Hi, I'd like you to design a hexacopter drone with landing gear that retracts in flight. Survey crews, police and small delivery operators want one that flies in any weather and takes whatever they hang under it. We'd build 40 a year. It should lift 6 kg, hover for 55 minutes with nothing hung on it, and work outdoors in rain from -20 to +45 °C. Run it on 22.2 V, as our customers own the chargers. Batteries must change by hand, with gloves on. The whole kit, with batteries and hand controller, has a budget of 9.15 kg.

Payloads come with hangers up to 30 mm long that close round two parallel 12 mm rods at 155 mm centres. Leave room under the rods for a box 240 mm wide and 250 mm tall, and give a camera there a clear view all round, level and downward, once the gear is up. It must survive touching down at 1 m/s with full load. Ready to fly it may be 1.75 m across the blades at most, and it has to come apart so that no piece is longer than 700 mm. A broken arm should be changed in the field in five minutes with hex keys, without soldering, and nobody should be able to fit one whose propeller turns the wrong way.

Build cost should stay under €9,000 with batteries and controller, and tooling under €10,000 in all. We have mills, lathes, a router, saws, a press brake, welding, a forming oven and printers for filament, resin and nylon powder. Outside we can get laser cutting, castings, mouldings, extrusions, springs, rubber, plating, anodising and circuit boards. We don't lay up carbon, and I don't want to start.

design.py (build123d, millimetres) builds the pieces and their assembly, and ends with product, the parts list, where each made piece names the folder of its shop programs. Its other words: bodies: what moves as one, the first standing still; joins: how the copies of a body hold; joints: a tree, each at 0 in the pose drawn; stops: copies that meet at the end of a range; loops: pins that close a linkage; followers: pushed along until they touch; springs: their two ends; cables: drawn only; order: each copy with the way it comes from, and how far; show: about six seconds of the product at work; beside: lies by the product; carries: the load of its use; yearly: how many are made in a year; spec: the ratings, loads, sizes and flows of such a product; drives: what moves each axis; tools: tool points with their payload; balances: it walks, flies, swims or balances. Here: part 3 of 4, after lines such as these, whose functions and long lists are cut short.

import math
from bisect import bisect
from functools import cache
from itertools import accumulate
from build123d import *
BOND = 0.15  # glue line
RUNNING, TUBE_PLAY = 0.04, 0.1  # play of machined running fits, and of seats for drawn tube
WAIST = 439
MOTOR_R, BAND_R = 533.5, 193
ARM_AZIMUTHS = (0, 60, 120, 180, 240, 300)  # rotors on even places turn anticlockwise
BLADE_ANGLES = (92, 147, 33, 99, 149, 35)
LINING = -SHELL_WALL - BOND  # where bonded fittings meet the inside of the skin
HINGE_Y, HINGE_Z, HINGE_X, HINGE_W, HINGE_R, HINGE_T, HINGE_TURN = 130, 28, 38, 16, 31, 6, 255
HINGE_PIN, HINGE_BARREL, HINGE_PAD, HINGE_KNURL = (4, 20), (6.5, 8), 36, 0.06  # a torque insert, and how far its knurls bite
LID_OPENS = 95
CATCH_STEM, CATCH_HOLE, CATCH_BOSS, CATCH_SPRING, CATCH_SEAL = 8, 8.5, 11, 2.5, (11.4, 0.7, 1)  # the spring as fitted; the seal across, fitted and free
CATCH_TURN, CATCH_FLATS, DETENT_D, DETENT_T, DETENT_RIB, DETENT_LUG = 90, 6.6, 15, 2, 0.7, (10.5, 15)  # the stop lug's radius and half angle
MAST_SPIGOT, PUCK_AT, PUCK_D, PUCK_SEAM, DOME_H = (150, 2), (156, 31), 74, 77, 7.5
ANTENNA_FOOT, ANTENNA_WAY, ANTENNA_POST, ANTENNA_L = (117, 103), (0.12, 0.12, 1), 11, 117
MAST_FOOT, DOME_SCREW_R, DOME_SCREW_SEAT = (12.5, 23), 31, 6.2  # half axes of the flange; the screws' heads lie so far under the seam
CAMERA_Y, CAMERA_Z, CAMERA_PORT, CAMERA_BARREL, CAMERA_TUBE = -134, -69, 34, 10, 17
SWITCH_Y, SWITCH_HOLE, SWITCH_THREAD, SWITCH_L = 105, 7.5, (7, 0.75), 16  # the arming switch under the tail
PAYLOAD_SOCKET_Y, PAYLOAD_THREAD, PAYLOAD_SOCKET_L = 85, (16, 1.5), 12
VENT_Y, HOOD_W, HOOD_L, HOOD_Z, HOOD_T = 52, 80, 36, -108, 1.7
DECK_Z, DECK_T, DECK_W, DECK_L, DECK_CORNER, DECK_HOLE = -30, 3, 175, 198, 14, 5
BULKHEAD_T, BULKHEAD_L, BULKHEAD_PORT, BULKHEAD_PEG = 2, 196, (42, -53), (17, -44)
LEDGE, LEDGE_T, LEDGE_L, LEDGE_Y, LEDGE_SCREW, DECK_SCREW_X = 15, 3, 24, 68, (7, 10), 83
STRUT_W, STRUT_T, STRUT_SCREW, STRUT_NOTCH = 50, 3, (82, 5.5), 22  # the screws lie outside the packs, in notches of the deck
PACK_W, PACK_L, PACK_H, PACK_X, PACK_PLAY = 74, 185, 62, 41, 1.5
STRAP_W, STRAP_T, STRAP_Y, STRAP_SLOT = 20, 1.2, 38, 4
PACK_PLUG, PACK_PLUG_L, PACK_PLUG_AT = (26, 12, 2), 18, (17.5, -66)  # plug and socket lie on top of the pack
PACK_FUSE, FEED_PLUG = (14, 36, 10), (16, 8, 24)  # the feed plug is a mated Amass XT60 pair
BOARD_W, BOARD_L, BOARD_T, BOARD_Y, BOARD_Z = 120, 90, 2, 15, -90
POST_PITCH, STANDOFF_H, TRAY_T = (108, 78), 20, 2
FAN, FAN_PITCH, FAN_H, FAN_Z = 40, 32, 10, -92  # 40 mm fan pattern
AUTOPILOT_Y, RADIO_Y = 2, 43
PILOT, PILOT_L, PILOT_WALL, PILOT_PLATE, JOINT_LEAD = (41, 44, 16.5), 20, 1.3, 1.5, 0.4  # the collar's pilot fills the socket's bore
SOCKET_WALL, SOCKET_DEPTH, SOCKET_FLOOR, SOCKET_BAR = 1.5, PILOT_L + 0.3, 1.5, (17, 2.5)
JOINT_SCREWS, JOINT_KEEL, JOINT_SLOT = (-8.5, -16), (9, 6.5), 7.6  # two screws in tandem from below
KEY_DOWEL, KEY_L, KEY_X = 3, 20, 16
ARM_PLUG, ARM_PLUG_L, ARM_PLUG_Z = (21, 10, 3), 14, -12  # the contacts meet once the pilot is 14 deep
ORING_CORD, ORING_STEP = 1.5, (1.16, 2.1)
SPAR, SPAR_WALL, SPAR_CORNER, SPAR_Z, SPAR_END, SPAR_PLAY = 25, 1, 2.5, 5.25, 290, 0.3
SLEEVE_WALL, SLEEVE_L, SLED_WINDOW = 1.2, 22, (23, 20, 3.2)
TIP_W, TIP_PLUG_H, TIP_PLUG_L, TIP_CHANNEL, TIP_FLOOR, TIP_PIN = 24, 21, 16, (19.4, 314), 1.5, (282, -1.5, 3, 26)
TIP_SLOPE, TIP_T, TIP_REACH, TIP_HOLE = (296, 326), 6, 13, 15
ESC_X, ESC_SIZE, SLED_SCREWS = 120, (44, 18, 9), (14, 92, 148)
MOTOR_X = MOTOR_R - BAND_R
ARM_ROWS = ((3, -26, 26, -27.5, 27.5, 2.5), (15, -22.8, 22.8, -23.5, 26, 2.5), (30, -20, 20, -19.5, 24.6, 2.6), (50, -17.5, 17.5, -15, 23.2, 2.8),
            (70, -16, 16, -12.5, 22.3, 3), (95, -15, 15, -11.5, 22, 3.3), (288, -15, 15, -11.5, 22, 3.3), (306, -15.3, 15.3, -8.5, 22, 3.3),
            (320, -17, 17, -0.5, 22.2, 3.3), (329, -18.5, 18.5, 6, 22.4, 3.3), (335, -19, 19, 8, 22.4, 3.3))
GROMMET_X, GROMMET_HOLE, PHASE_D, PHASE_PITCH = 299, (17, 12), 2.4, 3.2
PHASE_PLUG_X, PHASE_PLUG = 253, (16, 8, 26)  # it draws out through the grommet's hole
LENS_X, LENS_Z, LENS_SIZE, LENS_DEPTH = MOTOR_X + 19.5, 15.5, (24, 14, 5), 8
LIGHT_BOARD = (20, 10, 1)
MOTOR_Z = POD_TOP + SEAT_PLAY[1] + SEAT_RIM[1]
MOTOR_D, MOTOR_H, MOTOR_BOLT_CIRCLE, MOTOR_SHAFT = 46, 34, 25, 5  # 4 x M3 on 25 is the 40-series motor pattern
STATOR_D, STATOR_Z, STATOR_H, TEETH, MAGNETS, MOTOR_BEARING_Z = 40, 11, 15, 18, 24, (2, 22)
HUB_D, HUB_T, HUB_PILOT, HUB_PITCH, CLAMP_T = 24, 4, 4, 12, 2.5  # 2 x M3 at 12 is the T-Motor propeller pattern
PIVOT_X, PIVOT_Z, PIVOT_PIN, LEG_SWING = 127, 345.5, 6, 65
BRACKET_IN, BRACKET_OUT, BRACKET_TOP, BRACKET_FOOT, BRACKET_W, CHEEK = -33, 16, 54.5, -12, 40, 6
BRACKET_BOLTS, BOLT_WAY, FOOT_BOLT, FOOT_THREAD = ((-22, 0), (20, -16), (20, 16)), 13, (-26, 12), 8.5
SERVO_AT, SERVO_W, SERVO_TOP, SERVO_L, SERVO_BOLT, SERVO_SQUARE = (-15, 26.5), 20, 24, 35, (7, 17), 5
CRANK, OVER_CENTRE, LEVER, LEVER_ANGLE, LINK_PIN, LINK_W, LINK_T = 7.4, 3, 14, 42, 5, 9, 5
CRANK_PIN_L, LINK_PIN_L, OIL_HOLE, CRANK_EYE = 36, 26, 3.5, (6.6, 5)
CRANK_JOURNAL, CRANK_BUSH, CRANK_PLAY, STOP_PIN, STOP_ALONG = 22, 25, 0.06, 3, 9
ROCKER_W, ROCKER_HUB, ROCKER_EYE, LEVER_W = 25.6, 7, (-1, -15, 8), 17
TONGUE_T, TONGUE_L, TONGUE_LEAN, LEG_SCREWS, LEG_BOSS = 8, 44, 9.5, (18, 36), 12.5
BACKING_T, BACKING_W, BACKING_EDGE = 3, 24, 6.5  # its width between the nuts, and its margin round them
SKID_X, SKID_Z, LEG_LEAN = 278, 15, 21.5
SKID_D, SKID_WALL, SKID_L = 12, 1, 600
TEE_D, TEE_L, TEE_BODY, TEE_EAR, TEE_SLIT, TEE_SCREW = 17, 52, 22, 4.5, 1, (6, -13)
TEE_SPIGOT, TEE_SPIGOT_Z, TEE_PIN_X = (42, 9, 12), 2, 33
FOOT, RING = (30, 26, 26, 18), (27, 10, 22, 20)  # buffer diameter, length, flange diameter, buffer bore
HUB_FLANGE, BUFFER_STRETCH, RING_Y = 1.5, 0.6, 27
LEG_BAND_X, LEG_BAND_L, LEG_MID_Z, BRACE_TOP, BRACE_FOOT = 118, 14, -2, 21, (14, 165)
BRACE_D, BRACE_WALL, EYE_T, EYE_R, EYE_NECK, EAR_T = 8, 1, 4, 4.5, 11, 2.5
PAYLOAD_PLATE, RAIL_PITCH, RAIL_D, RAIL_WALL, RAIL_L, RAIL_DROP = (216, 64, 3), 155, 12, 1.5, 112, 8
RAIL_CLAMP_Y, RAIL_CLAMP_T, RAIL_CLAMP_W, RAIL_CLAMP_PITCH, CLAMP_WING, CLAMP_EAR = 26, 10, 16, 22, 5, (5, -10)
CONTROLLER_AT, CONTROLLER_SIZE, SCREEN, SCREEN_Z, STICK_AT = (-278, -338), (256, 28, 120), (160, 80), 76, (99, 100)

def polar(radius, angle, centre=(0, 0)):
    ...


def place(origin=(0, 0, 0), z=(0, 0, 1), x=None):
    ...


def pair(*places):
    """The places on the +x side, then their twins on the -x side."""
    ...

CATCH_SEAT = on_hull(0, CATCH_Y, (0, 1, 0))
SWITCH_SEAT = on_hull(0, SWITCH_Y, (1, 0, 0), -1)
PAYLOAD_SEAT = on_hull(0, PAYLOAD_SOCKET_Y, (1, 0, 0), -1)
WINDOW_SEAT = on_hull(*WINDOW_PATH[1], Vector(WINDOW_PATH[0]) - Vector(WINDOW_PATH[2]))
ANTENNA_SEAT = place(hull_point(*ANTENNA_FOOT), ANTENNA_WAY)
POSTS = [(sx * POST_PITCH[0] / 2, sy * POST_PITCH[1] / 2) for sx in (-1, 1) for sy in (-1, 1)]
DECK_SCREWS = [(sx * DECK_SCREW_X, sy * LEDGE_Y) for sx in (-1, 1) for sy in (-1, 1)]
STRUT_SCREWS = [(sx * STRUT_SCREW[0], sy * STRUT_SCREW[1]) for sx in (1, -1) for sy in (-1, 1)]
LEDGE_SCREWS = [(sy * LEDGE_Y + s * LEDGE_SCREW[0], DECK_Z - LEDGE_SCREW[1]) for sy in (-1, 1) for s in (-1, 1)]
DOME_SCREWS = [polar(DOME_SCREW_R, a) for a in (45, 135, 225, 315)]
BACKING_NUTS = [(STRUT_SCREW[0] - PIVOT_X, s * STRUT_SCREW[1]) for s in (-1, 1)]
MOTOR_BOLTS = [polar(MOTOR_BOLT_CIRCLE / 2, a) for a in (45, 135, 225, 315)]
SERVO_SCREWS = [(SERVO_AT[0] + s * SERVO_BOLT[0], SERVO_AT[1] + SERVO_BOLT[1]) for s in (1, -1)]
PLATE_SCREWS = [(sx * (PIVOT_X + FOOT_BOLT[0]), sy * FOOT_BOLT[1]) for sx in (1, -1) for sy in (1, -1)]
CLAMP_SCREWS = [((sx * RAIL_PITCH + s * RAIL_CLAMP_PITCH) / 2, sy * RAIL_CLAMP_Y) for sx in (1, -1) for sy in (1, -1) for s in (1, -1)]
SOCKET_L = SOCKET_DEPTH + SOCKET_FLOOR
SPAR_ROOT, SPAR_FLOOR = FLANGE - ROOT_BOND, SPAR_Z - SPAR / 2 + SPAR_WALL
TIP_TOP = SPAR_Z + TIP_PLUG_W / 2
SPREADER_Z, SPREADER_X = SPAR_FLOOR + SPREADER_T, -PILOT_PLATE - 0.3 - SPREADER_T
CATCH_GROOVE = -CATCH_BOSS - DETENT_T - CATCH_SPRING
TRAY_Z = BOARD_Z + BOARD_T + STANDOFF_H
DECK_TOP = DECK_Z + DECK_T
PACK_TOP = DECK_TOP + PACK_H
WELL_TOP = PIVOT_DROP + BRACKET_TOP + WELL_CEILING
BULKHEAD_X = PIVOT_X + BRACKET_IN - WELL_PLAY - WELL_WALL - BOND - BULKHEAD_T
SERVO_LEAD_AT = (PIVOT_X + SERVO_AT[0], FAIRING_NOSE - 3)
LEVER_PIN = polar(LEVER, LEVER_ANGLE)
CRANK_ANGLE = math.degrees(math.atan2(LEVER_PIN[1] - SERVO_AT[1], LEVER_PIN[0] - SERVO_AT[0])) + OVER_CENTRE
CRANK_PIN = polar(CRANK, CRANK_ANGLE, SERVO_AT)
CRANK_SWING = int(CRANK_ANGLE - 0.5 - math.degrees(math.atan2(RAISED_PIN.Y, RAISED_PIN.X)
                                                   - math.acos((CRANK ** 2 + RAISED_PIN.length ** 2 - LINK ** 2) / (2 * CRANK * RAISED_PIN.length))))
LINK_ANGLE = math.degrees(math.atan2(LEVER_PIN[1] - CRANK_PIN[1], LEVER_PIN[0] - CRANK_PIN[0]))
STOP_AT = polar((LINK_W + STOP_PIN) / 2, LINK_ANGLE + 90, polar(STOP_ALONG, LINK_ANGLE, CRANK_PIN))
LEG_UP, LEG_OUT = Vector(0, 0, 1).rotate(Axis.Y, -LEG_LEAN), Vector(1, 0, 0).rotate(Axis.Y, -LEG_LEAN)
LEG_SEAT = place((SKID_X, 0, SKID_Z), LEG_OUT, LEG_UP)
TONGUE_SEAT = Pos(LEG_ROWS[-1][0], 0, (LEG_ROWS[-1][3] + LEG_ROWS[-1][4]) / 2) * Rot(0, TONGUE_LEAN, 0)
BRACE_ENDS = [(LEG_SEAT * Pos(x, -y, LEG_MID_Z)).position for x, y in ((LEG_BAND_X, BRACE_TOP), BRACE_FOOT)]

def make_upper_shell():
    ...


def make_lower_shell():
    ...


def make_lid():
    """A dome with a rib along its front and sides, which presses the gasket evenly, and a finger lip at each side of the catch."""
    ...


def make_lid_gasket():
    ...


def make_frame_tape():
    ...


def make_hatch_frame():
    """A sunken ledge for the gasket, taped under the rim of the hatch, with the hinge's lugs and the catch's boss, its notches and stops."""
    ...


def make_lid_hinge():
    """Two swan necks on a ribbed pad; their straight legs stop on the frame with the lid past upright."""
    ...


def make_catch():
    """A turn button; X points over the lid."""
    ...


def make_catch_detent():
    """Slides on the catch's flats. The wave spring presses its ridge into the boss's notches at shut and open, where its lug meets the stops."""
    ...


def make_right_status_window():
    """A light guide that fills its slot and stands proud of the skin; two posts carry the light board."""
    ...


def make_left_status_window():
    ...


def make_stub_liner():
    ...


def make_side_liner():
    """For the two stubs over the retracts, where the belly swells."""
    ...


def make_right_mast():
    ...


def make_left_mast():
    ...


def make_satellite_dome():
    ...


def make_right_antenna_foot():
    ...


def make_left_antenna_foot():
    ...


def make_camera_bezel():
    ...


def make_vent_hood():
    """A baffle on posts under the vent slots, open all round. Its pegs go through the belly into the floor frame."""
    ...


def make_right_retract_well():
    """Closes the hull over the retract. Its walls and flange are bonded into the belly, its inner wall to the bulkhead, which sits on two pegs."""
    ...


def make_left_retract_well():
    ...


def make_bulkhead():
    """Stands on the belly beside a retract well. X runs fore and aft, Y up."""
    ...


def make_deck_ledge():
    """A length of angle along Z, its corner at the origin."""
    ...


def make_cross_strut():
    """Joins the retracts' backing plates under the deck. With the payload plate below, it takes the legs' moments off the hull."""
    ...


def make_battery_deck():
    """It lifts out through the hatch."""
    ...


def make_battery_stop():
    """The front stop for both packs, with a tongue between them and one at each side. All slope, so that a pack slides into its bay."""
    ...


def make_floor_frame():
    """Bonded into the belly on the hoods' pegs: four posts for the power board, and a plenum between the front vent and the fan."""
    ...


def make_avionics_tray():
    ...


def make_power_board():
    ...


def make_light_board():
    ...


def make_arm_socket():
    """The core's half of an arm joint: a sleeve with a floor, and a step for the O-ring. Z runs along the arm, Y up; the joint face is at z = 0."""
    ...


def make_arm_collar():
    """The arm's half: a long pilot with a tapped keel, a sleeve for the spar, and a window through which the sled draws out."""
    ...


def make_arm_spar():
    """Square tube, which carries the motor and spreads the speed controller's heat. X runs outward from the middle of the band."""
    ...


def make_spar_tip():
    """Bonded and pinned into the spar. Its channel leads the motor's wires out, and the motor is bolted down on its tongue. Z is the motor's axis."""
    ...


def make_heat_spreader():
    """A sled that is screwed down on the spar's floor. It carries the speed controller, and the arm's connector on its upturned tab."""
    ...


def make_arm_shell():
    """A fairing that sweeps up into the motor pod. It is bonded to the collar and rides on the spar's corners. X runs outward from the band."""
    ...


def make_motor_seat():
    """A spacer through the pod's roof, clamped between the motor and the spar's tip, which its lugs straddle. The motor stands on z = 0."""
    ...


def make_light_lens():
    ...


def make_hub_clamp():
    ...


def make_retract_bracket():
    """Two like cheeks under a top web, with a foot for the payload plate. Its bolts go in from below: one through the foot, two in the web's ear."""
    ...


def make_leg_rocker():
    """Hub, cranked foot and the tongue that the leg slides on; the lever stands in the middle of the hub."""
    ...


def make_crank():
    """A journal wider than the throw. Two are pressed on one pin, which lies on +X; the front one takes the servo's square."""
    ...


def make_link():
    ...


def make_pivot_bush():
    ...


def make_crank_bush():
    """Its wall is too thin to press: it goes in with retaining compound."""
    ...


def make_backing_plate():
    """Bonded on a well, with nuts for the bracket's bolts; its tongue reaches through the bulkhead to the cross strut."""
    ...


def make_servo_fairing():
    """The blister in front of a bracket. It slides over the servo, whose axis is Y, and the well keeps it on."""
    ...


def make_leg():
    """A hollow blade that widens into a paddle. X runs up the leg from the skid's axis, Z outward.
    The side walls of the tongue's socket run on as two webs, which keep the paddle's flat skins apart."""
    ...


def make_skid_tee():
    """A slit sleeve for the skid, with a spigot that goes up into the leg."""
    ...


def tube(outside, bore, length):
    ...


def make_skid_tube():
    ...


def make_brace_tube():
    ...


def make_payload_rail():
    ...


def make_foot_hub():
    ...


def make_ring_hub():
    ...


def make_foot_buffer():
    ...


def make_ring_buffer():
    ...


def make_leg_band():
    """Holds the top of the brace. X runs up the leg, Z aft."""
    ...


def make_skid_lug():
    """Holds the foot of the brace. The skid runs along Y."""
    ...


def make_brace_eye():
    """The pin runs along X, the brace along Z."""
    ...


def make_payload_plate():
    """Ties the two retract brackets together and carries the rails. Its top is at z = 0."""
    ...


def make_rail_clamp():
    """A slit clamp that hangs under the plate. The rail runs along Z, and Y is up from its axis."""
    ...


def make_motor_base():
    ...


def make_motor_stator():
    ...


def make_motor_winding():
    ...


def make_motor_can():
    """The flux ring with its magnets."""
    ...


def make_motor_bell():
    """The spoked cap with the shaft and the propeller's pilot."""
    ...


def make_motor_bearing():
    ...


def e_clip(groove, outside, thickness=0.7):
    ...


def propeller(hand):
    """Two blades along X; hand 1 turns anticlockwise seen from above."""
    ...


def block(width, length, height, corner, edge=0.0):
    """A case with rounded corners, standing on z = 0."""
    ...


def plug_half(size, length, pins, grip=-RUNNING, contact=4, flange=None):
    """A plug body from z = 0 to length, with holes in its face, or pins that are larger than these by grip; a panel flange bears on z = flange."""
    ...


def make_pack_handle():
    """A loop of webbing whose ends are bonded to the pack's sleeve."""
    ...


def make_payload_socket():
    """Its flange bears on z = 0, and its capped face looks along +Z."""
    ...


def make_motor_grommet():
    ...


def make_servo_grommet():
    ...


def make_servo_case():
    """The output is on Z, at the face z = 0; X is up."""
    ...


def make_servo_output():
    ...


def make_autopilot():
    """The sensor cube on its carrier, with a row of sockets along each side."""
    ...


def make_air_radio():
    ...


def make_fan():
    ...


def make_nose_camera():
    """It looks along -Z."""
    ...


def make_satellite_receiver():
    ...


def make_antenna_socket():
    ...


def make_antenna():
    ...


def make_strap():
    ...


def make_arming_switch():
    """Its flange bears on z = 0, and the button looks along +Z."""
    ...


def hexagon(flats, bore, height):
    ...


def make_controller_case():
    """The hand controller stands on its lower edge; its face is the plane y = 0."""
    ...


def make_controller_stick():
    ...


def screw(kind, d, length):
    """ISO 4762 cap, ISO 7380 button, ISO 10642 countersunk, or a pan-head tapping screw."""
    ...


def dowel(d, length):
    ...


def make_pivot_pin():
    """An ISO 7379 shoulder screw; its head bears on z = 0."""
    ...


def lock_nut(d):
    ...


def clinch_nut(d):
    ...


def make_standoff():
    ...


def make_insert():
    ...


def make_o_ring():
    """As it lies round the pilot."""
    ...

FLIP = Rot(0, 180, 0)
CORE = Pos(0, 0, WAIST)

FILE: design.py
ARMS = [CORE * Rot(0, 0, a) * Pos(BAND_R, 0, 0) for a in ARM_AZIMUTHS]
JOINTS = [arm * place(z=(1, 0, 0), x=(0, 1, 0)) for arm in ARMS]
TIPS = [arm * place((LENS_X, 0, LENS_Z), (1, 0, 0), (0, 1, 0)) for arm in ARMS]
MOTORS = [arm * Pos(MOTOR_X, 0, MOTOR_Z) for arm in ARMS]
ROTORS = [motor * Rot(0, 0, blade - a) for motor, blade, a in zip(MOTORS, BLADE_ANGLES, ARM_AZIMUTHS)]
PIVOT = Pos(PIVOT_X, 0, PIVOT_Z)
SKID = Pos(SKID_X, 0, SKID_Z)
BOARD = CORE * Pos(0, BOARD_Y, BOARD_Z)
PLATE_Z = PIVOT_Z + BRACKET_FOOT
RAIL_Z = PLATE_Z - PAYLOAD_PLATE[2] - RAIL_DROP
CLAMPS = [Rot(0, 0, a) * place((RAIL_PITCH / 2, s * RAIL_CLAMP_Y, RAIL_Z), (0, 1, 0), (-1, 0, 0)) for a in (0, 180) for s in (-1, 1)]
CHEEK_Y = BRACKET_W / 2 - CHEEK
CRANK_Y = -CHEEK_Y + 0.2
LINK_Y = CRANK_Y + 0.1
BRACE_WAY = (BRACE_ENDS[1] - BRACE_ENDS[0]).normalized()
BRACE_PINS = [place(end, LEG_OUT, LEG_UP) for end in BRACE_ENDS]
EARS = EYE_T / 2 + EAR_T + 0.1
CONTROLLER = Pos(*CONTROLLER_AT, 0)
HINGE_SEAT = CORE * place((HINGE_X - HINGE_W / 2 - 0.3 - HINGE_BARREL[1], HINGE_Y, HINGE_Z), (1, 0, 0), (0, 0, 1))
PLUG_SEAT = CORE * place((*PACK_PLUG_AT, PACK_TOP + PACK_PLUG[1] / 2), (0, 1, 0), (1, 0, 0))
PACK_PLUS_X, PACK_MINUS_X = (PACK_PLUG_AT[0] + pole * (PACK_PLUG[0] / 4 + 0.5) for pole in (1, -1))
# Feed plugs of the arms on +x: they lie beside the tray, their plus pole toward +X of the place
FEED_SEATS = {0: place((67, 36, -74), (0.78, 0.2, 0.6), (-0.2, 0.78, 0)), 60: place((41, 73, -72), (0.35, 0.8, 0.49), (0.8, -0.35, 0)),
              300: place((41, -44, -71), (0.28, -0.9, 0.33), (0.9, 0.28, 0))}
# The key dowels of a collar and of its socket stand on opposite sides, which change from arm to arm: one of the other hand butts pin on pin
KEY_SEATS = [joint * Pos(side * (1, -1)[k % 2] * KEY_X, 0, z) for k, joint in enumerate(JOINTS) for side, z in ((1, SPAR_ROOT - KEY_L), (-1, -SOCKET_L - SOCKET_BAR[1]))]
WELL_LID = CORE * Pos(PIVOT_X, 0, WELL_TOP)


def in_bracket(point, y, way=1, angle=90):
    """A place on the +x retract: Z fore or aft through point, X at that angle above the horizontal."""
    x, z = polar(1, angle)
    return PIVOT * place((point[0], y, point[1]), (0, way, 0), (x, 0, z))


def on_skid(y, way):
    return SKID * place((0, way * y, 0), (0, way, 0), (1, 0, 0))


def each(places, piece):
    return [p * piece for p in places]


if __name__ == "__main__":
    upper = CORE * ANTENNA_SEAT * Pos(0, 0, ANTENNA_POST)
    assembly = Compound(children=[
        CORE * make_lower_shell(),  # Lower shell-1
        CORE * make_upper_shell(),  # Upper shell-1
        *each([CORE * Rot(0, 0, a) for a in ARM_AZIMUTHS if a % 180], make_stub_liner()),  # Stub liner
        *each([CORE, CORE * Rot(0, 0, 180)], make_side_liner()),  # Side liner
        CORE * make_frame_tape(),  # Frame tape-1
        CORE * make_hatch_frame(),  # Hatch frame-1
        CORE * make_lid_gasket(),  # Lid gasket-1
        CORE * make_lid(),  # Lid-1
        CORE * make_lid_hinge(),  # Lid hinge-1
        *each(pair(HINGE_SEAT), dowel(HINGE_PIN[0] + HINGE_KNURL, HINGE_PIN[1])),  # Hinge pin
        *each(pair(HINGE_SEAT), tube(HINGE_BARREL[0] + HINGE_KNURL, HINGE_PIN[0] + HINGE_KNURL + RUNNING, HINGE_BARREL[1])),  # Hinge barrel
        CORE * CATCH_SEAT * make_catch(),  # Catch-1
        CORE * CATCH_SEAT * tube(CATCH_SEAL[0], CATCH_STEM, CATCH_SEAL[2]),  # Catch seal-1
        CORE * CATCH_SEAT * Pos(0, 0, -CATCH_BOSS) * make_catch_detent(),  # Catch detent-1
        CORE * CATCH_SEAT * Pos(0, 0, CATCH_GROOVE) * tube(12, 8.5, CATCH_SPRING),  # Catch wave washer-1
        CORE * CATCH_SEAT * Pos(0, 0, CATCH_GROOVE - 0.7) * e_clip(6, 12),  # Catch clip-1
        CORE * make_right_status_window(),  # Right status window-1
        CORE * make_left_status_window(),  # Left status window-1
        CORE * make_right_mast(),  # Right mast-1
        CORE * make_left_mast(),  # Left mast-1
        *each(pair(CORE * Pos(*PUCK_AT, PUCK_SEAM - 2.5)), make_satellite_receiver()),  # Satellite receiver
        *each(pair(CORE * Pos(*PUCK_AT, PUCK_SEAM)), make_satellite_dome()),  # Satellite dome
        *each(pair(*(CORE * Pos(*PUCK_AT, PUCK_SEAM - DOME_SCREW_SEAT) * Pos(*p) * FLIP for p in DOME_SCREWS)), screw("pan", 2.2, 9.5)),  # Dome screw
        CORE * make_right_antenna_foot(),  # Right antenna foot-1
        CORE * make_left_antenna_foot(),  # Left antenna foot-1
        *each(pair(upper), make_antenna_socket()),  # Antenna socket
        *each(pair(upper * Pos(0, 0, 1.5)), make_antenna()),  # Antenna
        CORE * make_camera_bezel(),  # Camera bezel-1
        CORE * place((0, CAMERA_Y + 0.1, CAMERA_Z), (0, 1, 0), (1, 0, 0)) * make_nose_camera(),  # Nose camera-1
        CORE * SWITCH_SEAT * Pos(0, 0, BOND) * make_arming_switch(),  # Arming switch-1
        CORE * SWITCH_SEAT * Pos(0, 0, LINING) * FLIP * hexagon(10, SWITCH_THREAD[0], 2),  # Switch nut-1
        CORE * PAYLOAD_SEAT * Pos(0, 0, BOND) * make_payload_socket(),  # Payload socket-1
        CORE * PAYLOAD_SEAT * Pos(0, 0, LINING - 0.4) * FLIP * hexagon(19, PAYLOAD_THREAD[0], 3),  # Payload socket nut-1
        *each([CORE * Rot(0, 0, 180), CORE], make_vent_hood()),  # Vent hood
        CORE * make_right_retract_well(),  # Right retract well-1
        CORE * make_left_retract_well(),  # Left retract well-1
        *each(pair(CORE * Pos(*SERVO_LEAD_AT, WELL_TOP)), make_servo_grommet()),  # Servo lead grommet
        *each([CORE * place((x, 0, 0), (1, 0, 0), (0, 1, 0)) for x in (BULKHEAD_X, -BULKHEAD_X - BULKHEAD_T)], make_bulkhead()),  # Bulkhead
        *each([CORE * Rot(0, 0, a) * place((BULKHEAD_X, s * LEDGE_Y, DECK_Z), (0, -1, 0), (-1, 0, 0)) for a in (0, 180) for s in (-1, 1)], make_deck_ledge()),  # Deck ledge
        *each(pair(*(CORE * place((BULKHEAD_X + BULKHEAD_T, *p), (1, 0, 0), (0, 1, 0)) for p in LEDGE_SCREWS)), screw("button", 3, 6)),  # Ledge screw, thread lock
        CORE * make_floor_frame(),  # Floor frame-1
        *each([BOARD * Pos(*p) for p in POSTS], make_insert()),  # Post insert
        CORE * Pos(0, -VENT_Y, FAN_Z) * make_fan(),  # Fan-1
        *each([CORE * Pos(0, -VENT_Y, FAN_Z + FAN_H) * p for p in GridLocations(FAN_PITCH, FAN_PITCH, 2, 2)], screw("pan", 2.9, 16)),  # Fan screw
        BOARD * make_power_board(),  # Power board-1
        *each([BOARD * Pos(*p, BOARD_T) for p in POSTS], make_standoff()),  # Standoff
        CORE * Pos(0, BOARD_Y, TRAY_Z) * make_avionics_tray(),  # Avionics tray-1
        *each([CORE * Pos(0, BOARD_Y, TRAY_Z + TRAY_T) * Pos(*p) for p in POSTS], screw("button", 3, 6)),  # Tray screw, thread lock
        CORE * Pos(0, AUTOPILOT_Y, TRAY_Z + TRAY_T) * make_autopilot(),  # Autopilot-1
        CORE * Pos(0, RADIO_Y, TRAY_Z + TRAY_T) * make_air_radio(),  # Air radio-1
        *each(pair(*(CORE * seat for seat in FEED_SEATS.values())), block(*FEED_PLUG, 2.5)),  # Feed plug
        CORE * Pos(0, 0, DECK_Z - STRUT_T) * make_cross_strut(),  # Cross strut-1
        *each([CORE * Pos(*p, DECK_Z) for p in STRUT_SCREWS], screw("button", 4, 8)),  # Strut screw, thread lock
        CORE * Pos(0, 0, DECK_Z) * make_battery_deck(),  # Battery deck-1

        *each([CORE * Pos(*p, DECK_TOP) for p in DECK_SCREWS], screw("button", 4, 8)),  # Deck screw, thread lock
        *each([CORE * Rot(0, 0, a) * Pos(0, 0, DECK_TOP) for a in (0, 180)], make_battery_stop()),  # Battery stop
        *each(pair(PLUG_SEAT * FLIP), plug_half(PACK_PLUG, PACK_PLUG_L, True, grip=0.04, contact=6)),  # Pack socket
        *each(pair(PLUG_SEAT), plug_half(PACK_PLUG, PACK_PLUG_L, False, contact=6)),  # Pack plug
        *each(pair(CORE * Pos(PACK_PLUS_X, 0, PACK_TOP)), block(*PACK_FUSE, 3, 2)),  # Pack fuse
        *each(pair(CORE * Pos(PACK_X, 0, DECK_TOP)), block(PACK_W, PACK_L, PACK_H, 4, 3)),  # Battery pack
        *each(pair(CORE * Pos(PACK_X, 0, PACK_TOP)), make_pack_handle()),  # Pack handle
        *each(pair(*(CORE * Pos(PACK_X, s * STRAP_Y, DECK_TOP + (PACK_H - DECK_T) / 2) for s in (-1, 1))), make_strap()),  # Battery strap
        *each(JOINTS, make_arm_socket()),  # Arm socket
        *each([j * Pos(0, SPAR_Z, ARM_PLUG_Z) * FLIP for j in JOINTS], plug_half(ARM_PLUG, ARM_PLUG_L, False, flange=SOCKET_DEPTH + ARM_PLUG_Z)),  # Core connector
        *each(JOINTS, make_arm_collar()),  # Arm collar
        *each([j * Pos(0, SPAR_Z, ARM_PLUG_Z) for j in JOINTS], plug_half(ARM_PLUG, ARM_PLUG_L, True, flange=SPREADER_X - ARM_PLUG_Z)),  # Arm connector
        *each(KEY_SEATS, dowel(KEY_DOWEL, KEY_L)),  # Key dowel
        *each([j * Pos(0, 0, -ORING_STEP[1] / 2) for j in JOINTS], make_o_ring()),  # Arm O-ring
        *each([j * place((0, -PILOT[1] / 2 - SOCKET_WALL, z), (0, -1, 0), (1, 0, 0)) for j in JOINTS for z in JOINT_SCREWS], screw("cap", 4, 8)),  # Arm screw, thread lock
        *each(ARMS, make_arm_spar()),  # Arm spar
        *each([arm * Pos(MOTOR_X, 0, 0) for arm in ARMS], make_spar_tip()),  # Spar tip
        *each([arm * place((TIP_PIN[0], -TIP_PIN[3] / 2, TIP_PIN[1]), (0, 1, 0), (1, 0, 0)) for arm in ARMS], dowel(*TIP_PIN[2:])),  # Tip pin
        *each(ARMS, make_heat_spreader()),  # Heat spreader
        *each([arm * Pos(x, 0, SPREADER_Z) for arm in ARMS for x in SLED_SCREWS], clinch_nut(3)),  # Spreader nut
        *each([arm * Pos(x, 0, SPAR_FLOOR - SPAR_WALL - (BOND + SLEEVE_WALL) * (x < SLEEVE_L)) * FLIP for arm in ARMS for x in SLED_SCREWS], screw("button", 3, 6)),  # Spreader screw, thread lock
        *each([arm * Pos(ESC_X, 0, SPREADER_Z) for arm in ARMS], block(*ESC_SIZE, 2, 1)),  # Speed controller
        *each([arm * place((PHASE_PLUG_X, 0, SPAR_Z), (1, 0, 0), (0, 1, 0)) for arm in ARMS], block(*PHASE_PLUG, 2.5)),  # Motor plug
        *each(ARMS, make_arm_shell()),  # Arm shell
        *each([arm * Pos(GROMMET_X, 0, ARM_ROWS[6][4]) for arm in ARMS], make_motor_grommet()),  # Motor lead grommet
        *each([*(tip * Pos(0, 0, -LIGHT_BOARD[2] - 0.2) for tip in TIPS), *pair(CORE * WINDOW_SEAT * Pos(0, 0, -5 - LIGHT_BOARD[2]))], make_light_board()),  # Light board
        *each(TIPS, make_light_lens()),  # Light lens
        *each(MOTORS, make_motor_seat()),  # Motor seat
        *each(MOTORS, make_motor_base()),  # Motor base
        *each(MOTORS, make_motor_stator()),  # Motor stator
        *each(MOTORS, make_motor_winding()),  # Motor winding
        *each([m * Pos(0, 0, z) for m in MOTORS for z in MOTOR_BEARING_Z], make_motor_bearing()),  # Motor bearing
        *each(ROTORS, make_motor_can()),  # Motor rotor
        *each(ROTORS, make_motor_bell()),  # Motor bell
        *each([r * Pos(0, 0, 1.22) for r in ROTORS], e_clip(4, 9)),  # Motor circlip
        *each([arm * Pos(MOTOR_X, 0, TIP_TOP - TIP_T) * Pos(*p) * FLIP for arm in ARMS for p in MOTOR_BOLTS], screw("cap", 3, 20)),  # Motor screw, thread lock
        *each([r * Pos(0, 0, MOTOR_H) for r in ROTORS[::2]], propeller(1)),  # Propeller CCW
        *each([r * Pos(0, 0, MOTOR_H) for r in ROTORS[1::2]], propeller(-1)),  # Propeller CW
        *each([r * Pos(0, 0, MOTOR_H + HUB_T) for r in ROTORS], make_hub_clamp()),  # Hub clamp
        *each([r * Pos(0, s * HUB_PITCH / 2, MOTOR_H + HUB_T + CLAMP_T) for r in ROTORS for s in (1, -1)], screw("button", 3, 12)),  # Hub screw, thread lock
        *each(pair(PIVOT), make_retract_bracket()),  # Retract bracket
        *each(pair(WELL_LID), make_backing_plate()),  # Backing plate
        *each(pair(*(WELL_LID * Pos(*p, BACKING_T) for p in BRACKET_BOLTS), *(WELL_LID * Pos(*p) * FLIP for p in BACKING_NUTS)), clinch_nut(4)),  # Backing nut
        *each(pair(*(PIVOT * Pos(*p, BRACKET_TOP - CHEEK) * FLIP for p in BRACKET_BOLTS)), screw("cap", 4, 16)),  # Bracket bolt, thread lock
        *each(pair(*(in_bracket((0, 0), s * ROCKER_W / 2, s) for s in (-1, 1))), make_pivot_bush()),  # Pivot bush
        *each(pair(in_bracket((0, 0), -BRACKET_W / 2, -1)), make_pivot_pin()),  # Pivot pin
        *each(pair(in_bracket((0, 0), BRACKET_W / 2)), lock_nut(5)),  # Pivot nut
        *each(pair(*(in_bracket(SERVO_AT, s * (0.1 - BRACKET_W / 2), s) for s in (1, -1))), make_crank_bush()),  # Crank bush
        *each(pair(*(in_bracket(SERVO_AT, s * CRANK_Y, s, CRANK_ANGLE) for s in (1, -1))), make_crank()),  # Crank
        *each(pair(in_bracket(CRANK_PIN, -CRANK_PIN_L / 2)), dowel(LINK_PIN, CRANK_PIN_L)),  # Crank pin
        *each(pair(*(in_bracket(CRANK_PIN, s * LINK_Y, s, LINK_ANGLE) for s in (1, -1))), make_link()),  # Link
        *each(pair(in_bracket(LEVER_PIN, -LINK_PIN_L / 2)), dowel(LINK_PIN, LINK_PIN_L)),  # Link pin
        *each(pair(*(in_bracket(STOP_AT, -s * BRACKET_W / 2, s) for s in (1, -1))), dowel(STOP_PIN, 10)),  # Stop pin
        *each(pair(in_bracket(SERVO_AT, -BRACKET_W / 2)), make_servo_case()),  # Servo case
        *each(pair(in_bracket(SERVO_AT, -BRACKET_W / 2, 1, CRANK_ANGLE)), make_servo_output()),  # Servo output
        *each(pair(*(in_bracket(p, -BRACKET_W / 2 - SERVO_L, -1) for p in SERVO_SCREWS)), screw("cap", 2.5, 40)),  # Servo screw, thread lock
        *each([Pos(s * (PIVOT_X + SERVO_AT[0]), 0, PIVOT_Z + SERVO_AT[1]) for s in (1, -1)], make_servo_fairing()),  # Servo fairing
        *each(pair(PIVOT), make_leg_rocker()),  # Leg rocker
        *each(pair(LEG_SEAT), make_leg()),  # Leg
        *each(pair(*(LEG_SEAT * TONGUE_SEAT * Pos(-s, 0, -LEG_BOSS) * FLIP for s in LEG_SCREWS)), screw("cap", 4, 16)),  # Leg screw, thread lock
        *each(pair(LEG_SEAT), make_skid_tee()),  # Skid tee
        *each(pair(LEG_SEAT * Pos(TEE_PIN_X, 0, 13.5)), screw("button", 3, 12)),  # Tee pin screw, thread lock
        *each(pair(*(LEG_SEAT * place((-TEE_EAR, s * TEE_SCREW[0], TEE_SCREW[1]), (-1, 0, 0), (0, 0, 1)) for s in (1, -1))), screw("cap", 3, 8)),  # Tee clamp screw, thread lock
        *each(pair(on_skid(HUB_FLANGE - SKID_L / 2, 1)), make_skid_tube()),  # Skid tube
        *each(pair(*(on_skid(RING_Y, s) for s in (-1, 1))), make_ring_hub()),  # Ring hub
        *each(pair(*(on_skid(RING_Y + HUB_FLANGE, s) for s in (-1, 1))), make_ring_buffer()),  # Ring buffer
        *each(pair(*(on_skid(SKID_L / 2 - FOOT[1], s) for s in (-1, 1))), make_foot_hub()),  # Foot hub
        *each(pair(*(on_skid(SKID_L / 2 - FOOT[1] + HUB_FLANGE, s) for s in (-1, 1))), make_foot_buffer()),  # Foot buffer
        *each(pair(place((LEG_SEAT * Pos(LEG_BAND_X, 0, LEG_MID_Z)).position, (0, 1, 0), LEG_UP)), make_leg_band()),  # Leg band
        *each(pair(LEG_SEAT * Pos(0, -BRACE_FOOT[1], 0)), make_skid_lug()),  # Skid lug
        *each(pair(*(place(end, BRACE_WAY * s, LEG_OUT) for end, s in zip(BRACE_ENDS, (1, -1)))), make_brace_eye()),  # Brace eye
        *each(pair(place(BRACE_ENDS[0] + BRACE_WAY * EYE_NECK, BRACE_WAY, LEG_OUT)), make_brace_tube()),  # Brace tube
        *each(pair(*(pin * Pos(0, 0, EARS) for pin in BRACE_PINS)), screw("button", 3, 14)),  # Brace screw
        *each(pair(*(pin * Pos(0, 0, -EARS) * FLIP for pin in BRACE_PINS)), lock_nut(3)),  # Brace nut
        Pos(0, 0, PLATE_Z) * make_payload_plate(),  # Payload plate-1
        *each([Pos(*p, PLATE_Z - PAYLOAD_PLATE[2]) * FLIP for p in PLATE_SCREWS], screw("button", 4, 10)),  # Plate screw, thread lock
        *each(CLAMPS, make_rail_clamp()),  # Rail clamp
        *each([Pos(*p, PLATE_Z - 0.04) for p in CLAMP_SCREWS], screw("sunk", 3, 8)),  # Clamp fixing screw, thread lock
        *each([c * place((*CLAMP_EAR, 0), (1, 0, 0)) for c in CLAMPS], screw("cap", 2.5, 10)),  # Rail clamp screw, thread lock
        *each(pair(place((RAIL_PITCH / 2, -RAIL_L / 2, RAIL_Z), (0, 1, 0), (1, 0, 0))), make_payload_rail()),  # Payload rail
        CONTROLLER * make_controller_case(),  # Hand controller-1
        CONTROLLER * place((0, 1.5, SCREEN_Z), (0, -1, 0), (1, 0, 0)) * block(*SCREEN, 1, 0.5),  # Hand controller screen-1
        *each([CONTROLLER * place((s * STICK_AT[0], 8, STICK_AT[1]), (0, -1, 0), (1, 0, 0)) for s in (1, -1)], make_controller_stick()),  # Hand controller stick
    ])


# ---------------------------------------------------------------- pieces

CARBON, BLACK, BRIGHT = "#1d1e20 paint", "#161616 plastic", "aluminium"
ALU, STRONG_ALU, LAMINATE = "aluminium 6061-T6", "aluminium 7075-T6", "phenolic laminate"
MADE = {
    "Lower shell": ("PC", CARBON), "Upper shell": ("PC", CARBON), "Lid": ("PA12", CARBON), "Leg": ("PA12", CARBON),
    "Arm shell": ("PA12", CARBON),
    **dict.fromkeys(("Stub liner", "Side liner", "Hatch frame", "Lid hinge", "Catch", "Catch detent", "Right mast", "Left mast", "Satellite dome", "Right antenna foot",
                     "Left antenna foot", "Camera bezel", "Vent hood", "Right retract well", "Left retract well", "Floor frame", "Avionics tray",
                     "Battery stop", "Leg band", "Skid lug", "Brace eye"), ("PA12", BLACK)),
    "Servo fairing": ("PA12", "#3c3d40 plastic"),
    **dict.fromkeys(("Right status window", "Left status window", "Light lens"), ("resin", "#b9b6b0 plastic")),
    **dict.fromkeys(("Bulkhead", "Battery deck"), (LAMINATE, BLACK)),
    "Payload plate": (ALU, "#17171a anodised aluminium"),
    **dict.fromkeys(("Arm socket", "Arm collar", "Skid tee"), (STRONG_ALU, BRIGHT)),
    **dict.fromkeys(("Arm spar", "Spar tip", "Motor seat", "Deck ledge", "Backing plate", "Cross strut"), (ALU, BRIGHT)),
    **dict.fromkeys(("Retract bracket", "Rail clamp", "Payload rail", "Hub clamp"), (ALU, "#17171a anodised aluminium")),
    **dict.fromkeys(("Leg rocker", "Link", "Skid tube", "Brace tube"), (STRONG_ALU, "#17171a anodised aluminium")),
    **dict.fromkeys(("Foot hub", "Ring hub"), (ALU, "#c9a514 anodised aluminium")),
    **dict.fromkeys(("Foot buffer", "Ring buffer"), ("rubber EPDM", "black rubber")),
    **dict.fromkeys(("Pivot bush", "Crank bush"), ("phosphor bronze", "bronze")),
    "Heat spreader": ("aluminium 5052-H32", BRIGHT), "Crank": ("alloy steel 42CrMo4", "nickel"),
    "Power board": ("FR4", "green plastic"), "Light board": ("FR4", "white plastic"),
}
STANDARD = {
    "Key dowel": "ISO2338 3x20", "Tip pin": "ISO2338 3x26", "Catch clip": "DIN6799 6", "Post insert": "INSERT M3x4", "Spreader nut": "CLINCH M3",
    "Backing nut": "CLINCH M4", "Pivot nut": "ISO7040 M5", "Brace screw": "ISO7380 M3x14", "Brace nut": "ISO10511 M3",
    "Fan screw": "TAPPING 2.9x16", "Dome screw": "TAPPING 2.2x9.5",
    **{f"{name}, thread lock": size for name, size in {
        "Tray screw": "ISO7380 M3x6", "Ledge screw": "ISO7380 M3x6", "Spreader screw": "ISO7380 M3x6", "Tee pin screw": "ISO7380 M3x12", "Hub screw": "ISO7380 M3x12",
        "Deck screw": "ISO7380 M4x8", "Strut screw": "ISO7380 M4x8", "Plate screw": "ISO7380 M4x10", "Arm screw": "ISO4762 M4x8", "Bracket bolt": "ISO4762 M4x16",
        "Leg screw": "ISO4762 M4x16", "Motor screw": "ISO4762 M3x20", "Tee clamp screw": "ISO4762 M3x8", "Servo screw": "ISO4762 M2.5x40",
        "Rail clamp screw": "ISO4762 M2.5x10", "Clamp fixing screw": "ISO10642 M3x8"}.items()},
}
MOTOR = "brushless outrunner motor 4015, 380 rpm/V, 6S, 30 A lasting, 50 A peak, sensorless, sealed bearings"
SERVO = "waterproof metal-geared servo 20 x 34 x 35, 9 to 32 V, 300:1, 2 N m, 3 N m at stall, with magnetic encoder"
PACK = "solid-state lithium battery pack 6S 22.2 V 22 Ah, with protection, thermistor, handle, 125 A fuse and 150 A anti-spark plug with recessed contacts"
TORQUE_HINGE = "torque hinge insert 0.2 N m, with knurled barrel and knurled shaft"
HAND_CONTROLLER = "Herelink hand controller with screen, sticks, antennas and motor stop"


def unit(name, material, finish, grams, *threads):
    return {"bought": name, "material": material, "finish": finish, "grams": grams, **({"threads": list(threads)} if threads else {})}


def thread(d, pitch, at, z0, z1, male=False):
    return {"male": male, "d": d, "pitch": pitch, "from": [*at, z0], "to": [*at, z1]}


UNITS = {
    "Motor base": unit(MOTOR, "aluminium", BRIGHT, 18, *(thread(3, 0.5, p, 0, 6) for p in MOTOR_BOLTS)),
    "Motor stator": unit(MOTOR, "electrical steel", "steel", 64), "Motor winding": unit(MOTOR, "copper", "copper", 40),
    "Motor bearing": unit(MOTOR, "stainless steel", "steel", 2), "Motor rotor": unit(MOTOR, "steel", "#141414 paint", 36),
    "Motor bell": unit(MOTOR, "aluminium", BRIGHT, 14, *(thread(3, 0.5, (0, s * HUB_PITCH / 2), MOTOR_H, MOTOR_H - 6.4) for s in (1, -1))),
    "Motor circlip": unit(MOTOR, "stainless steel", "steel", 0.2),
    "Propeller CCW": unit("carbon propeller 20 x 6.2 inch, anticlockwise", "carbon fibre", "#26272a plastic", 40),
    "Propeller CW": unit("carbon propeller 20 x 6.2 inch, clockwise", "carbon fibre", "#26272a plastic", 40),
    "Speed controller": unit("potted electronic speed controller 60 A, 6S, with thermal adhesive pad", "aluminium", "#2b3a55 paint", 20),
    "Motor lead grommet": unit("slit oval grommet 17 x 12 for three leads", "rubber EPDM", "black rubber", 1),
    "Servo lead grommet": unit("slit grommet for a 9 mm hole and a 2.4 mm lead", "rubber EPDM", "black rubber", 0.5),
    "Motor plug": unit("keyed inline plug and socket, 3 x 60 A and 3 signal contacts", "PA6", "#d9a91c plastic", 6),
    "Feed plug": unit("XT60 inline plug and socket, 60 A", "PA6", "#d9a91c plastic", 7),
    "Payload socket": unit("sealed panel socket M16 with cap, 4 x 5 A and 8 signal contacts", "PA6", BLACK, 9, thread(*PAYLOAD_THREAD, (0, 0), 0, -PAYLOAD_SOCKET_L, True)),
    "Payload socket nut": unit("panel nut M16 x 1.5", "PA6", BLACK, 0.4, thread(*PAYLOAD_THREAD, (0, 0), 0, 3)),
    "Arm O-ring": unit("O-ring 44 x 1.5, NBR 70", "rubber NBR", "black rubber", 0.3),
    "Core connector": unit("keyed panel socket, 2 x 60 A and 4 signal contacts", "PA6-GF30", "#d9a91c plastic", 5),
    "Arm connector": unit("keyed panel plug, 2 x 60 A and 4 signal contacts", "PA6-GF30", "#d9a91c plastic", 5),
    "Pack socket": unit("cable connector for the pack's plug, 2 pins of 6 mm, 150 A", "PA6", "#d9a91c plastic", 12),
    "Battery pack": unit(PACK, "PET", "#4a5568 plastic", 1920), "Pack plug": unit(PACK, "PA6", "#d9a91c plastic", 13), "Pack fuse": unit(PACK, "PA6", BLACK, 15),
    "Pack handle": unit(PACK, "fabric", BLACK, 2),
    "Battery strap": unit("hook-and-loop strap 20 x 330", "fabric", "#c2500f plastic", 5),
    "Frame tape": unit("double-sided acrylic foam tape, 0.5 thick", "foam", "black rubber", 2),
    "Lid gasket": unit("self-adhesive extra-soft foam seal 4 x 4, 4 kPa at a third", "foam", "black rubber", 3),
    "Catch seal": unit("foam washer 8 x 11.4 x 1", "foam", "black rubber", 0.1),
    "Hinge pin": unit(TORQUE_HINGE, "stainless steel 420", "stainless steel", 2), "Hinge barrel": unit(TORQUE_HINGE, "zinc", "steel", 1.1),
    "Pivot pin": unit("shoulder screw ISO 7379 6 x 40 with M5 thread, 12.9, black zinc flake", "steel", "blackened steel", 12.5, thread(5, 0.8, (0, 0), -BRACKET_W, -BRACKET_W - 9.5, True)),
    **{name: unit(f"hardened stainless dowel ISO 8734 {size}", "stainless steel 420", "stainless steel", grams)
       for name, size, grams in (("Crank pin", "5 x 36", 5.5), ("Link pin", "5 x 26", 4), ("Stop pin", "3 x 10", 0.6))},
    "Autopilot": unit("autopilot with three IMUs and two barometers on its carrier with buzzer, 5 V 3 W, on adhesive foam", "aluminium", "#d86a14 paint", 73),
    "Air radio": unit("air radio unit 2.4 GHz with two antenna sockets, 12 V 4 W", "aluminium", "#303236 paint", 68),
    "Satellite receiver": unit("GNSS receiver with patch antenna and compass, 5 V", "FR4", "green plastic", 30),
    "Antenna socket": unit("SMA bulkhead socket", "brass", "brass", 3, thread(6.35, 0.706, (0, 0), 1.5, 8, True)),
    "Antenna": unit("rod antenna 2.4 GHz, SMA", "TPE", BLACK, 11, thread(6.35, 0.706, (0, 0), 0, 7.5)),
    "Nose camera": unit("pilot's camera 14 x 14 with sealed lens, 5 V 1 W", "ABS", "#0c0c10 plastic", 5),
    "Fan": unit("fan 40 x 40 x 10, 12 V 0.7 W, 4.7 L/s, 67 Pa", "PBT-GF30", BLACK, 14),
    "Arming switch": unit("sealed push button with 7 mm bush, 5 V", "PA6", BLACK, 3, thread(*SWITCH_THREAD, (0, 0), 0, 4 - SWITCH_L, True)),
    "Catch wave washer": unit("crest-to-crest wave spring 8.5 x 12, free length 5.3, 25 N at 2.5", "stainless spring steel 301", "steel", 0.3),
    "Switch nut": unit("panel nut M7 x 0.75", "brass", "nickel", 0.6, thread(*SWITCH_THREAD, (0, 0), 0, 2)),
    "Standoff": unit("hexagon standoff M3 x 20, male and female", "aluminium", BRIGHT, 1.4,
                     thread(3, 0.5, (0, 0), 0, -6, True), thread(3, 0.5, (0, 0), STANDOFF_H, STANDOFF_H - 8)),
    "Servo case": unit(SERVO, "aluminium", "#8c1d18 paint", 54), "Servo output": unit(SERVO, "stainless steel", "steel", 5),
    "Hand controller": unit(HAND_CONTROLLER, "ABS", "#343537 plastic", 500), "Hand controller screen": unit(HAND_CONTROLLER, "glass", "#10161a plastic", 40),
    "Hand controller stick": unit(HAND_CONTROLLER, "aluminium", "#77797c paint", 5),
}

# ---------------------------------------------------------------- copies by arm and by side

SIX, SIDES = range(6), (("right", 0, 1), ("left", 1, -1))


def of(piece, k=0, count=1):
    """The names of the k-th set of count copies."""
    return [f"{piece}-{k * count + i + 1}" for i in range(count)]


def one(piece, k=0):
    return f"{piece}-{k + 1}"


def sided(piece, k):
    return f"{('Right', 'Left')[k]} {piece}-1"


def liner(k):
    return one("Stub liner", k - 1 - k // 3) if k % 3 else one("Side liner", k // 3)


def prop(k):
    return one(("Propeller CCW", "Propeller CW")[k % 2], k // 2)


def xyz(vector, hand=1):
    x, y, z = Vector(vector)
    return [round(hand * x, 3), round(y, 3), round(z, 3)]


def way_of(location, direction=(0, 0, 1)):
    return (location * Pos(*direction)).position - location.position


def motor_parts(k):
    return [*(one(f"Motor {p}", k) for p in ("base", "stator", "winding", "rotor", "bell", "circlip")), *of("Motor bearing", k, 2)]


def leg_parts(k):
    return [*(one(p, k) for p in ("Leg rocker", "Link pin", "Leg", "Skid tee", "Tee pin screw, thread lock", "Skid tube", "Leg band", "Skid lug", "Brace tube")),
            *(c for p in ("Pivot bush", "Leg screw, thread lock", "Tee clamp screw, thread lock", "Ring hub", "Ring buffer", "Foot hub", "Foot buffer", "Brace eye", "Brace screw", "Brace nut")
              for c in of(p, k, 2))]


CONTROLLER_PARTS = ["Hand controller-1", "Hand controller screen-1", *of("Hand controller stick", 0, 2)]
BODIES = {"frame": ["Lower shell-1"], "lid": ["Lid-1", "Lid hinge-1", *of("Hinge pin", 0, 2)], "catch": ["Catch-1", "Catch clip-1"], "detent": ["Catch detent-1"]}
JOINS = [[a, b, "glue"] for a, b in (
    ("Frame tape-1", "Upper shell-1"), ("Hatch frame-1", "Frame tape-1"), ("Lid gasket-1", "Hatch frame-1"), ("Lid hinge-1", "Lid-1"),
    ("Camera bezel-1", "Lower shell-1"), ("Floor frame-1", "Lower shell-1"),
    ("Nose camera-1", "Camera bezel-1"), ("Arming switch-1", "Lower shell-1"), ("Payload socket-1", "Lower shell-1"),  # bedded in a sealant that peels off
    ("Autopilot-1", "Avionics tray-1"), ("Air radio-1", "Avionics tray-1"))]  # on pads of adhesive foam
JOINS += [[insert, "Floor frame-1", "press"] for insert in of("Post insert", 0, 4)]  # knurled, and sunk in hot
AXES = [
    {"name": "catch", "type": "hinge", "on": "frame", "moves": "catch", "at": xyz((CORE * CATCH_SEAT).position), "axis": xyz(way_of(CATCH_SEAT)),
     "range": [0, CATCH_TURN], "holds_by": ["Catch detent-1", "Hatch frame-1"]},
    {"name": "detent", "type": "slide", "on": "catch", "moves": "detent", "at": xyz((CORE * CATCH_SEAT * Pos(0, 0, -CATCH_BOSS)).position),
     "axis": xyz(-way_of(CATCH_SEAT)), "range": [0, DETENT_RIB + 0.2]},
    {"name": "lid", "type": "hinge", "on": "frame", "moves": "lid", "at": [0, HINGE_Y, WAIST + HINGE_Z], "axis": [-1, 0, 0], "range": [0, LID_OPENS],
     "after": {"catch": CATCH_TURN}, "holds_by": ["Hinge pin-1", "Hinge barrel-1"]},
]
DRIVES, LOOPS = [], []
STOPS = [{"joint": "lid", "at": LID_OPENS, "between": ["Lid hinge-1", "Hatch frame-1"]},
         *({"joint": "catch", "at": end, "between": ["Catch detent-1", "Hatch frame-1"]} for end in (0, CATCH_TURN))]
FOLLOWERS = [{"joint": "detent", "between": ["Catch detent-1", "Hatch frame-1"], "toward": -1}]
SPRINGS = [{"copy": "Catch wave washer-1", "from": ["catch", xyz((CORE * CATCH_SEAT * Pos(0, 0, CATCH_GROOVE)).position)],
            "to": ["detent", xyz((CORE * CATCH_SEAT * Pos(0, 0, CATCH_GROOVE + CATCH_SPRING)).position)]}]

for k in SIX:
    rotor = f"rotor {k + 1}"
    BODIES[rotor] = [*(one(p, k) for p in ("Motor rotor", "Motor bell", "Motor circlip", "Hub clamp")), prop(k), *of("Hub screw, thread lock", k, 2)]
    AXES.append({"name": rotor, "type": "hinge", "on": "frame", "moves": rotor, "at": xyz(MOTORS[k].position), "axis": [0, 0, (1, -1)[k % 2]]})
    DRIVES.append({"joint": rotor, "by": [one("Motor stator", k), one("Motor rotor", k)], "rated": 0.7, "peak": 1.2, "speed": 6200 * 6})
    JOINS += [[liner(k), c, "glue"] for c in ("Lower shell-1", "Upper shell-1", one("Arm socket", k))]
    JOINS += [[one(a, k), one(b, k), "glue"] for a, b in (
        ("Core connector", "Arm socket"), ("Arm connector", "Heat spreader"), ("Speed controller", "Heat spreader"),
        ("Arm spar", "Arm collar"), ("Spar tip", "Arm spar"), ("Arm shell", "Arm collar"),
        *((p, "Arm shell") for p in ("Motor lead grommet", "Light board", "Light lens")))]  # these three in a sealant that peels off
    JOINS += [[dowel_pin, one(half, k), "press"] for dowel_pin, half in zip(of("Key dowel", k, 2), ("Arm collar", "Arm socket"))]
    JOINS += [[one("Tip pin", k), one("Spar tip", k), "press"], *([nut, one("Heat spreader", k), "press"] for nut in of("Spreader nut", k, 3))]

for side, k, hand in SIDES:
    leg, crank = f"{side} leg", f"{side} crank"
    BODIES |= {leg: leg_parts(k), crank: [*of("Crank", k, 2), one("Crank pin", k), one("Servo output", k)]}
    pivot, servo = (xyz(in_bracket(p, y).position, hand) for p, y in (((0, 0), 0), (SERVO_AT, CRANK_Y)))
    AXES += [{"name": leg, "type": "hinge", "on": "frame", "moves": leg, "at": pivot, "axis": [0, -hand, 0], "range": [0, LEG_SWING], "lifted": True},
             {"name": crank, "type": "hinge", "on": "frame", "moves": crank, "at": servo, "axis": [0, hand, 0], "range": [0, CRANK_SWING], "lifted": True}]
    for end, copy, y in zip(("front", "rear"), of("Link", k, 2), (LINK_Y, -LINK_Y)):
        link = f"{side} {end} link"
        BODIES[link] = [copy]
        AXES.append({"name": link, "type": "hinge", "on": crank, "moves": link, "at": xyz(in_bracket(CRANK_PIN, y).position, hand), "axis": [0, hand, 0]})
        LOOPS.append({"between": [link, leg], "at": xyz(in_bracket(LEVER_PIN, y).position, hand), "axis": [0, 1, 0]})
    DRIVES.append({"joint": crank, "by": [one("Servo case", k), one("Servo output", k)], "rated": 2, "peak": 3, "speed": 30})
    JOINS += [[a, b, "glue"] for a, b in (
        *((sided(p, k), "Upper shell-1") for p in ("status window", "mast", "antenna foot")), (one("Light board", 6 + k), sided("status window", k)),
        (one("Satellite receiver", k), sided("mast", k)), (one("Antenna socket", k), sided("antenna foot", k)),
        *((c, "Lower shell-1") for c in (one("Vent hood", k), sided("retract well", k), one("Bulkhead", k))), (one("Bulkhead", k), sided("retract well", k)),
        (one("Backing plate", k), sided("retract well", k)), (one("Battery stop", k), "Battery deck-1"),
        (one("Skid tee", k), one("Leg", k)), (one("Leg band", k), one("Leg", k)),
        *((c, one("Skid tube", k)) for c in (one("Skid lug", k), *of("Ring hub", k, 2), *of("Foot hub", k, 2))),
        *((eye, one("Brace tube", k)) for eye in of("Brace eye", k, 2)))]
    JOINS += [[bush, one("Retract bracket", k), "glue"] for bush in of("Crank bush", k, 2)]  # retaining compound, which lets go when it is heated
    JOINS += [[a, b, "press"] for a, b in (
        *((pin, one("Retract bracket", k)) for pin in of("Stop pin", k, 2)), *((c, one("Leg rocker", k)) for c in (*of("Pivot bush", k, 2), one("Link pin", k))),
        *((one("Crank pin", k), web) for web in of("Crank", k, 2)), *((nut, one("Backing plate", k)) for nut in of("Backing nut", k, 5)),
        (one("Hinge barrel", k), "Hatch frame-1"), (one("Hinge pin", k), "Lid hinge-1"))]
    JOINS.append([one("Pack plug", k), one("Pack socket", k), "press"])  # sprung contacts, which part by hand
    JOINS += [[one("Skid tee", k), one("Skid tube", k), "clamp"], *([clamp, one("Payload rail", k), "clamp"] for clamp in of("Rail clamp", k, 2))]
    JOINS += [[strap, one("Battery pack", k), "tie"] for strap in of("Battery strap", k, 2)]  # closed by hook and loop
    JOINS.append([one("Pack handle", k), one("Battery pack", k), "glue"])

# ---------------------------------------------------------------- order of assembly

UP, DOWN, FORE, AFT = (0, 0, 1), (0, 0, -1), (0, -1, 0), (0, 1, 0)


def put(copies, way=None, travel=30, hand=1, **more):
    step = {"put": [copies] if isinstance(copies, str) else copies, **more}
    return {**step, "from": xyz(way, hand), "travel": travel} if way is not None else step


def group(name, *steps):
    return {"group": name, "steps": list(steps)}


def both_ends(piece, k, travel):
    """The front copy of a side's two from the front, and the rear one from the rear."""
    return [put(copy, way, travel) for copy, way in zip(of(piece, k, 2), (FORE, AFT))]


def wall_steps(k, hand):
    n, nuts = k + 1, of("Backing nut", k, 5)
    return [group(f"wall {n}", put(sided("retract well", k)),
                  group(f"bulkhead {n}", put(one("Bulkhead", k)), put(of("Deck ledge", k, 2), (-1, 0, 0), 10, hand), put(of("Ledge screw, thread lock", k, 4), (1, 0, 0), 15, hand)),
                  put(f"@bulkhead {n}", (-1, 0, 0), 10, hand),
                  group(f"backing {n}", put(one("Backing plate", k)), put(nuts[:3], UP, 5), put(nuts[3:], DOWN, 5)), put(f"@backing {n}", UP, 15)),
            put(f"@wall {n}", UP, 100)]


def retract_steps(k, hand):
    n, (front, rear), (foot_bolt, *ear_bolts) = k + 1, of("Crank", k, 2), of("Bracket bolt, thread lock", k, 3)
    return [group(f"retract {n}", put(one("Retract bracket", k)), *both_ends("Crank bush", k, 10),
                  group(f"rocker {n}", put(one("Leg rocker", k)), *both_ends("Pivot bush", k, 10), put(one("Link pin", k), FORE, 30), *both_ends("Link", k, 10)),
                  put(f"@rocker {n}", (1, 0, 0), 50, hand), put(one("Pivot pin", k), FORE, 55), put(one("Pivot nut", k), AFT, 15),
                  group(f"crank {n}", put(front), put(one("Crank pin", k), AFT, 10)), put(f"@crank {n}", FORE, 45), put(rear, AFT, 10), *both_ends("Stop pin", k, 15),
                  put([one("Servo case", k), one("Servo output", k)], FORE, 15), put(of("Servo screw, thread lock", k, 2), FORE, 45), put(one("Servo fairing", k), FORE, 55)),
            put(f"@retract {n}", DOWN, 70), put(foot_bolt, DOWN, 90), put(ear_bolts, DOWN, 60)]

def leg_steps(k, hand):
    name, tongue = f"leg {k + 1}", LEG_SEAT * TONGUE_SEAT
    hubs = []
    for piece in ("Ring", "Foot"):
        for end, way in enumerate((FORE, AFT)):
            hub = f"{piece.lower()} {2 * k + end + 1}"
            hubs += [group(hub, put(one(f"{piece} hub", 2 * k + end)), put(one(f"{piece} buffer", 2 * k + end), way, 30)), put(f"@{hub}", way, 290)]
        hubs += [put(one("Skid lug", k), AFT, 150)] * (piece == "Ring")
    return [group(name, put(one("Leg", k)), put(one("Leg band", k), -LEG_UP, 130, hand), put(one("Skid tee", k), -LEG_UP, 40, hand),
                  put(one("Tee pin screw, thread lock", k), LEG_OUT, 20, hand), put(one("Skid tube", k), FORE, 340), put(of("Tee clamp screw, thread lock", k, 2), -LEG_UP, 15, hand), *hubs,
                  group(f"brace {k + 1}", put(one("Brace tube", k)), put(one("Brace eye", 2 * k), -BRACE_WAY, 20, hand), put(one("Brace eye", 2 * k + 1), BRACE_WAY, 20, hand)),
                  put(f"@brace {k + 1}", LEG_UP + Vector(AFT), 25, hand), put(of("Brace screw", k, 2), LEG_OUT, 25, hand), put(of("Brace nut", k, 2), -LEG_OUT, 15, hand)),
            put(f"@{name}", way_of(tongue, (-1, 0, 0)), 55, hand), put(of("Leg screw, thread lock", k, 2), way_of(tongue, DOWN), 25, hand)]


def socket_steps(k):
    out, n = way_of(JOINTS[k]), k + 1
    return [group(f"socket {n}", put(one("Arm socket", k)), put(one("Key dowel", 2 * k + 1), -out, 25), put(one("Core connector", k), out, 35)),
            put(f"@socket {n}", out, 35)]


def arm_steps(k):
    out, across, n = way_of(JOINTS[k]), way_of(ARMS[k], AFT), k + 1
    return [group(f"arm {n}", put(one("Arm collar", k)), put(one("Key dowel", 2 * k), -out, 25),
                  group(f"spar {n}", put(one("Arm spar", k)), put(one("Spar tip", k), out, 25), put(one("Tip pin", k), across, 30)), put(f"@spar {n}", out, 30),
                  put(one("Arm shell", k), out, 360), put(one("Motor plug", k), -out, 310),
                  group(f"sled {n}", put(one("Heat spreader", k)), put(of("Spreader nut", k, 3), UP, 5), put(one("Speed controller", k), UP, 15), put(one("Arm connector", k), -out, 15)),
                  put(f"@sled {n}", -out, 185), put(of("Spreader screw, thread lock", k, 3), DOWN, 30),
                  put(one("Arm O-ring", k), -out, 25), put(one("Light board", k), out, 10), put(one("Light lens", k), out, 10),
                  put(one("Motor lead grommet", k), UP, 10), put(one("Motor seat", k), UP, 15), put(motor_parts(k), UP, 15), put(of("Motor screw, thread lock", k, 4), DOWN, 30)),
            put(f"@arm {n}", out, 30), put(of("Arm screw, thread lock", k, 2), DOWN, 30)]


def top_steps(k, hand):
    return [put(sided("status window", k), UP, 20), put(one("Light board", 6 + k), -way_of(WINDOW_SEAT), 12, hand),
            group(f"mast {k + 1}", put(sided("mast", k)), put(one("Satellite receiver", k), UP, 15), put(one("Satellite dome", k), UP, 15), put(of("Dome screw", k, 4), DOWN, 15)),
            put(f"@mast {k + 1}", UP, 20), put(sided("antenna foot", k), UP, 25), put(one("Antenna socket", k), ANTENNA_WAY, 15, hand)]


ORDER = [
    put("Lower shell-1"), *(step for _, k, hand in SIDES for step in wall_steps(k, hand)),
    put(of("Vent hood", 0, 2), DOWN, 20), group("floor", put("Floor frame-1"), put(of("Post insert", 0, 4), UP, 10)), put("@floor", UP, 110),
    put("Camera bezel-1", FORE, 40), put("Nose camera-1", path=[[0, 18, 0], [0, 0, 90]]), put([liner(k) for k in SIX], UP, 50),
    put("Arming switch-1", way_of(SWITCH_SEAT), 25), put("Switch nut-1", -way_of(SWITCH_SEAT), 20),
    put("Payload socket-1", way_of(PAYLOAD_SEAT), 20), put("Payload socket nut-1", -way_of(PAYLOAD_SEAT), 20),
    put(of("Servo lead grommet", 0, 2), UP, 10),
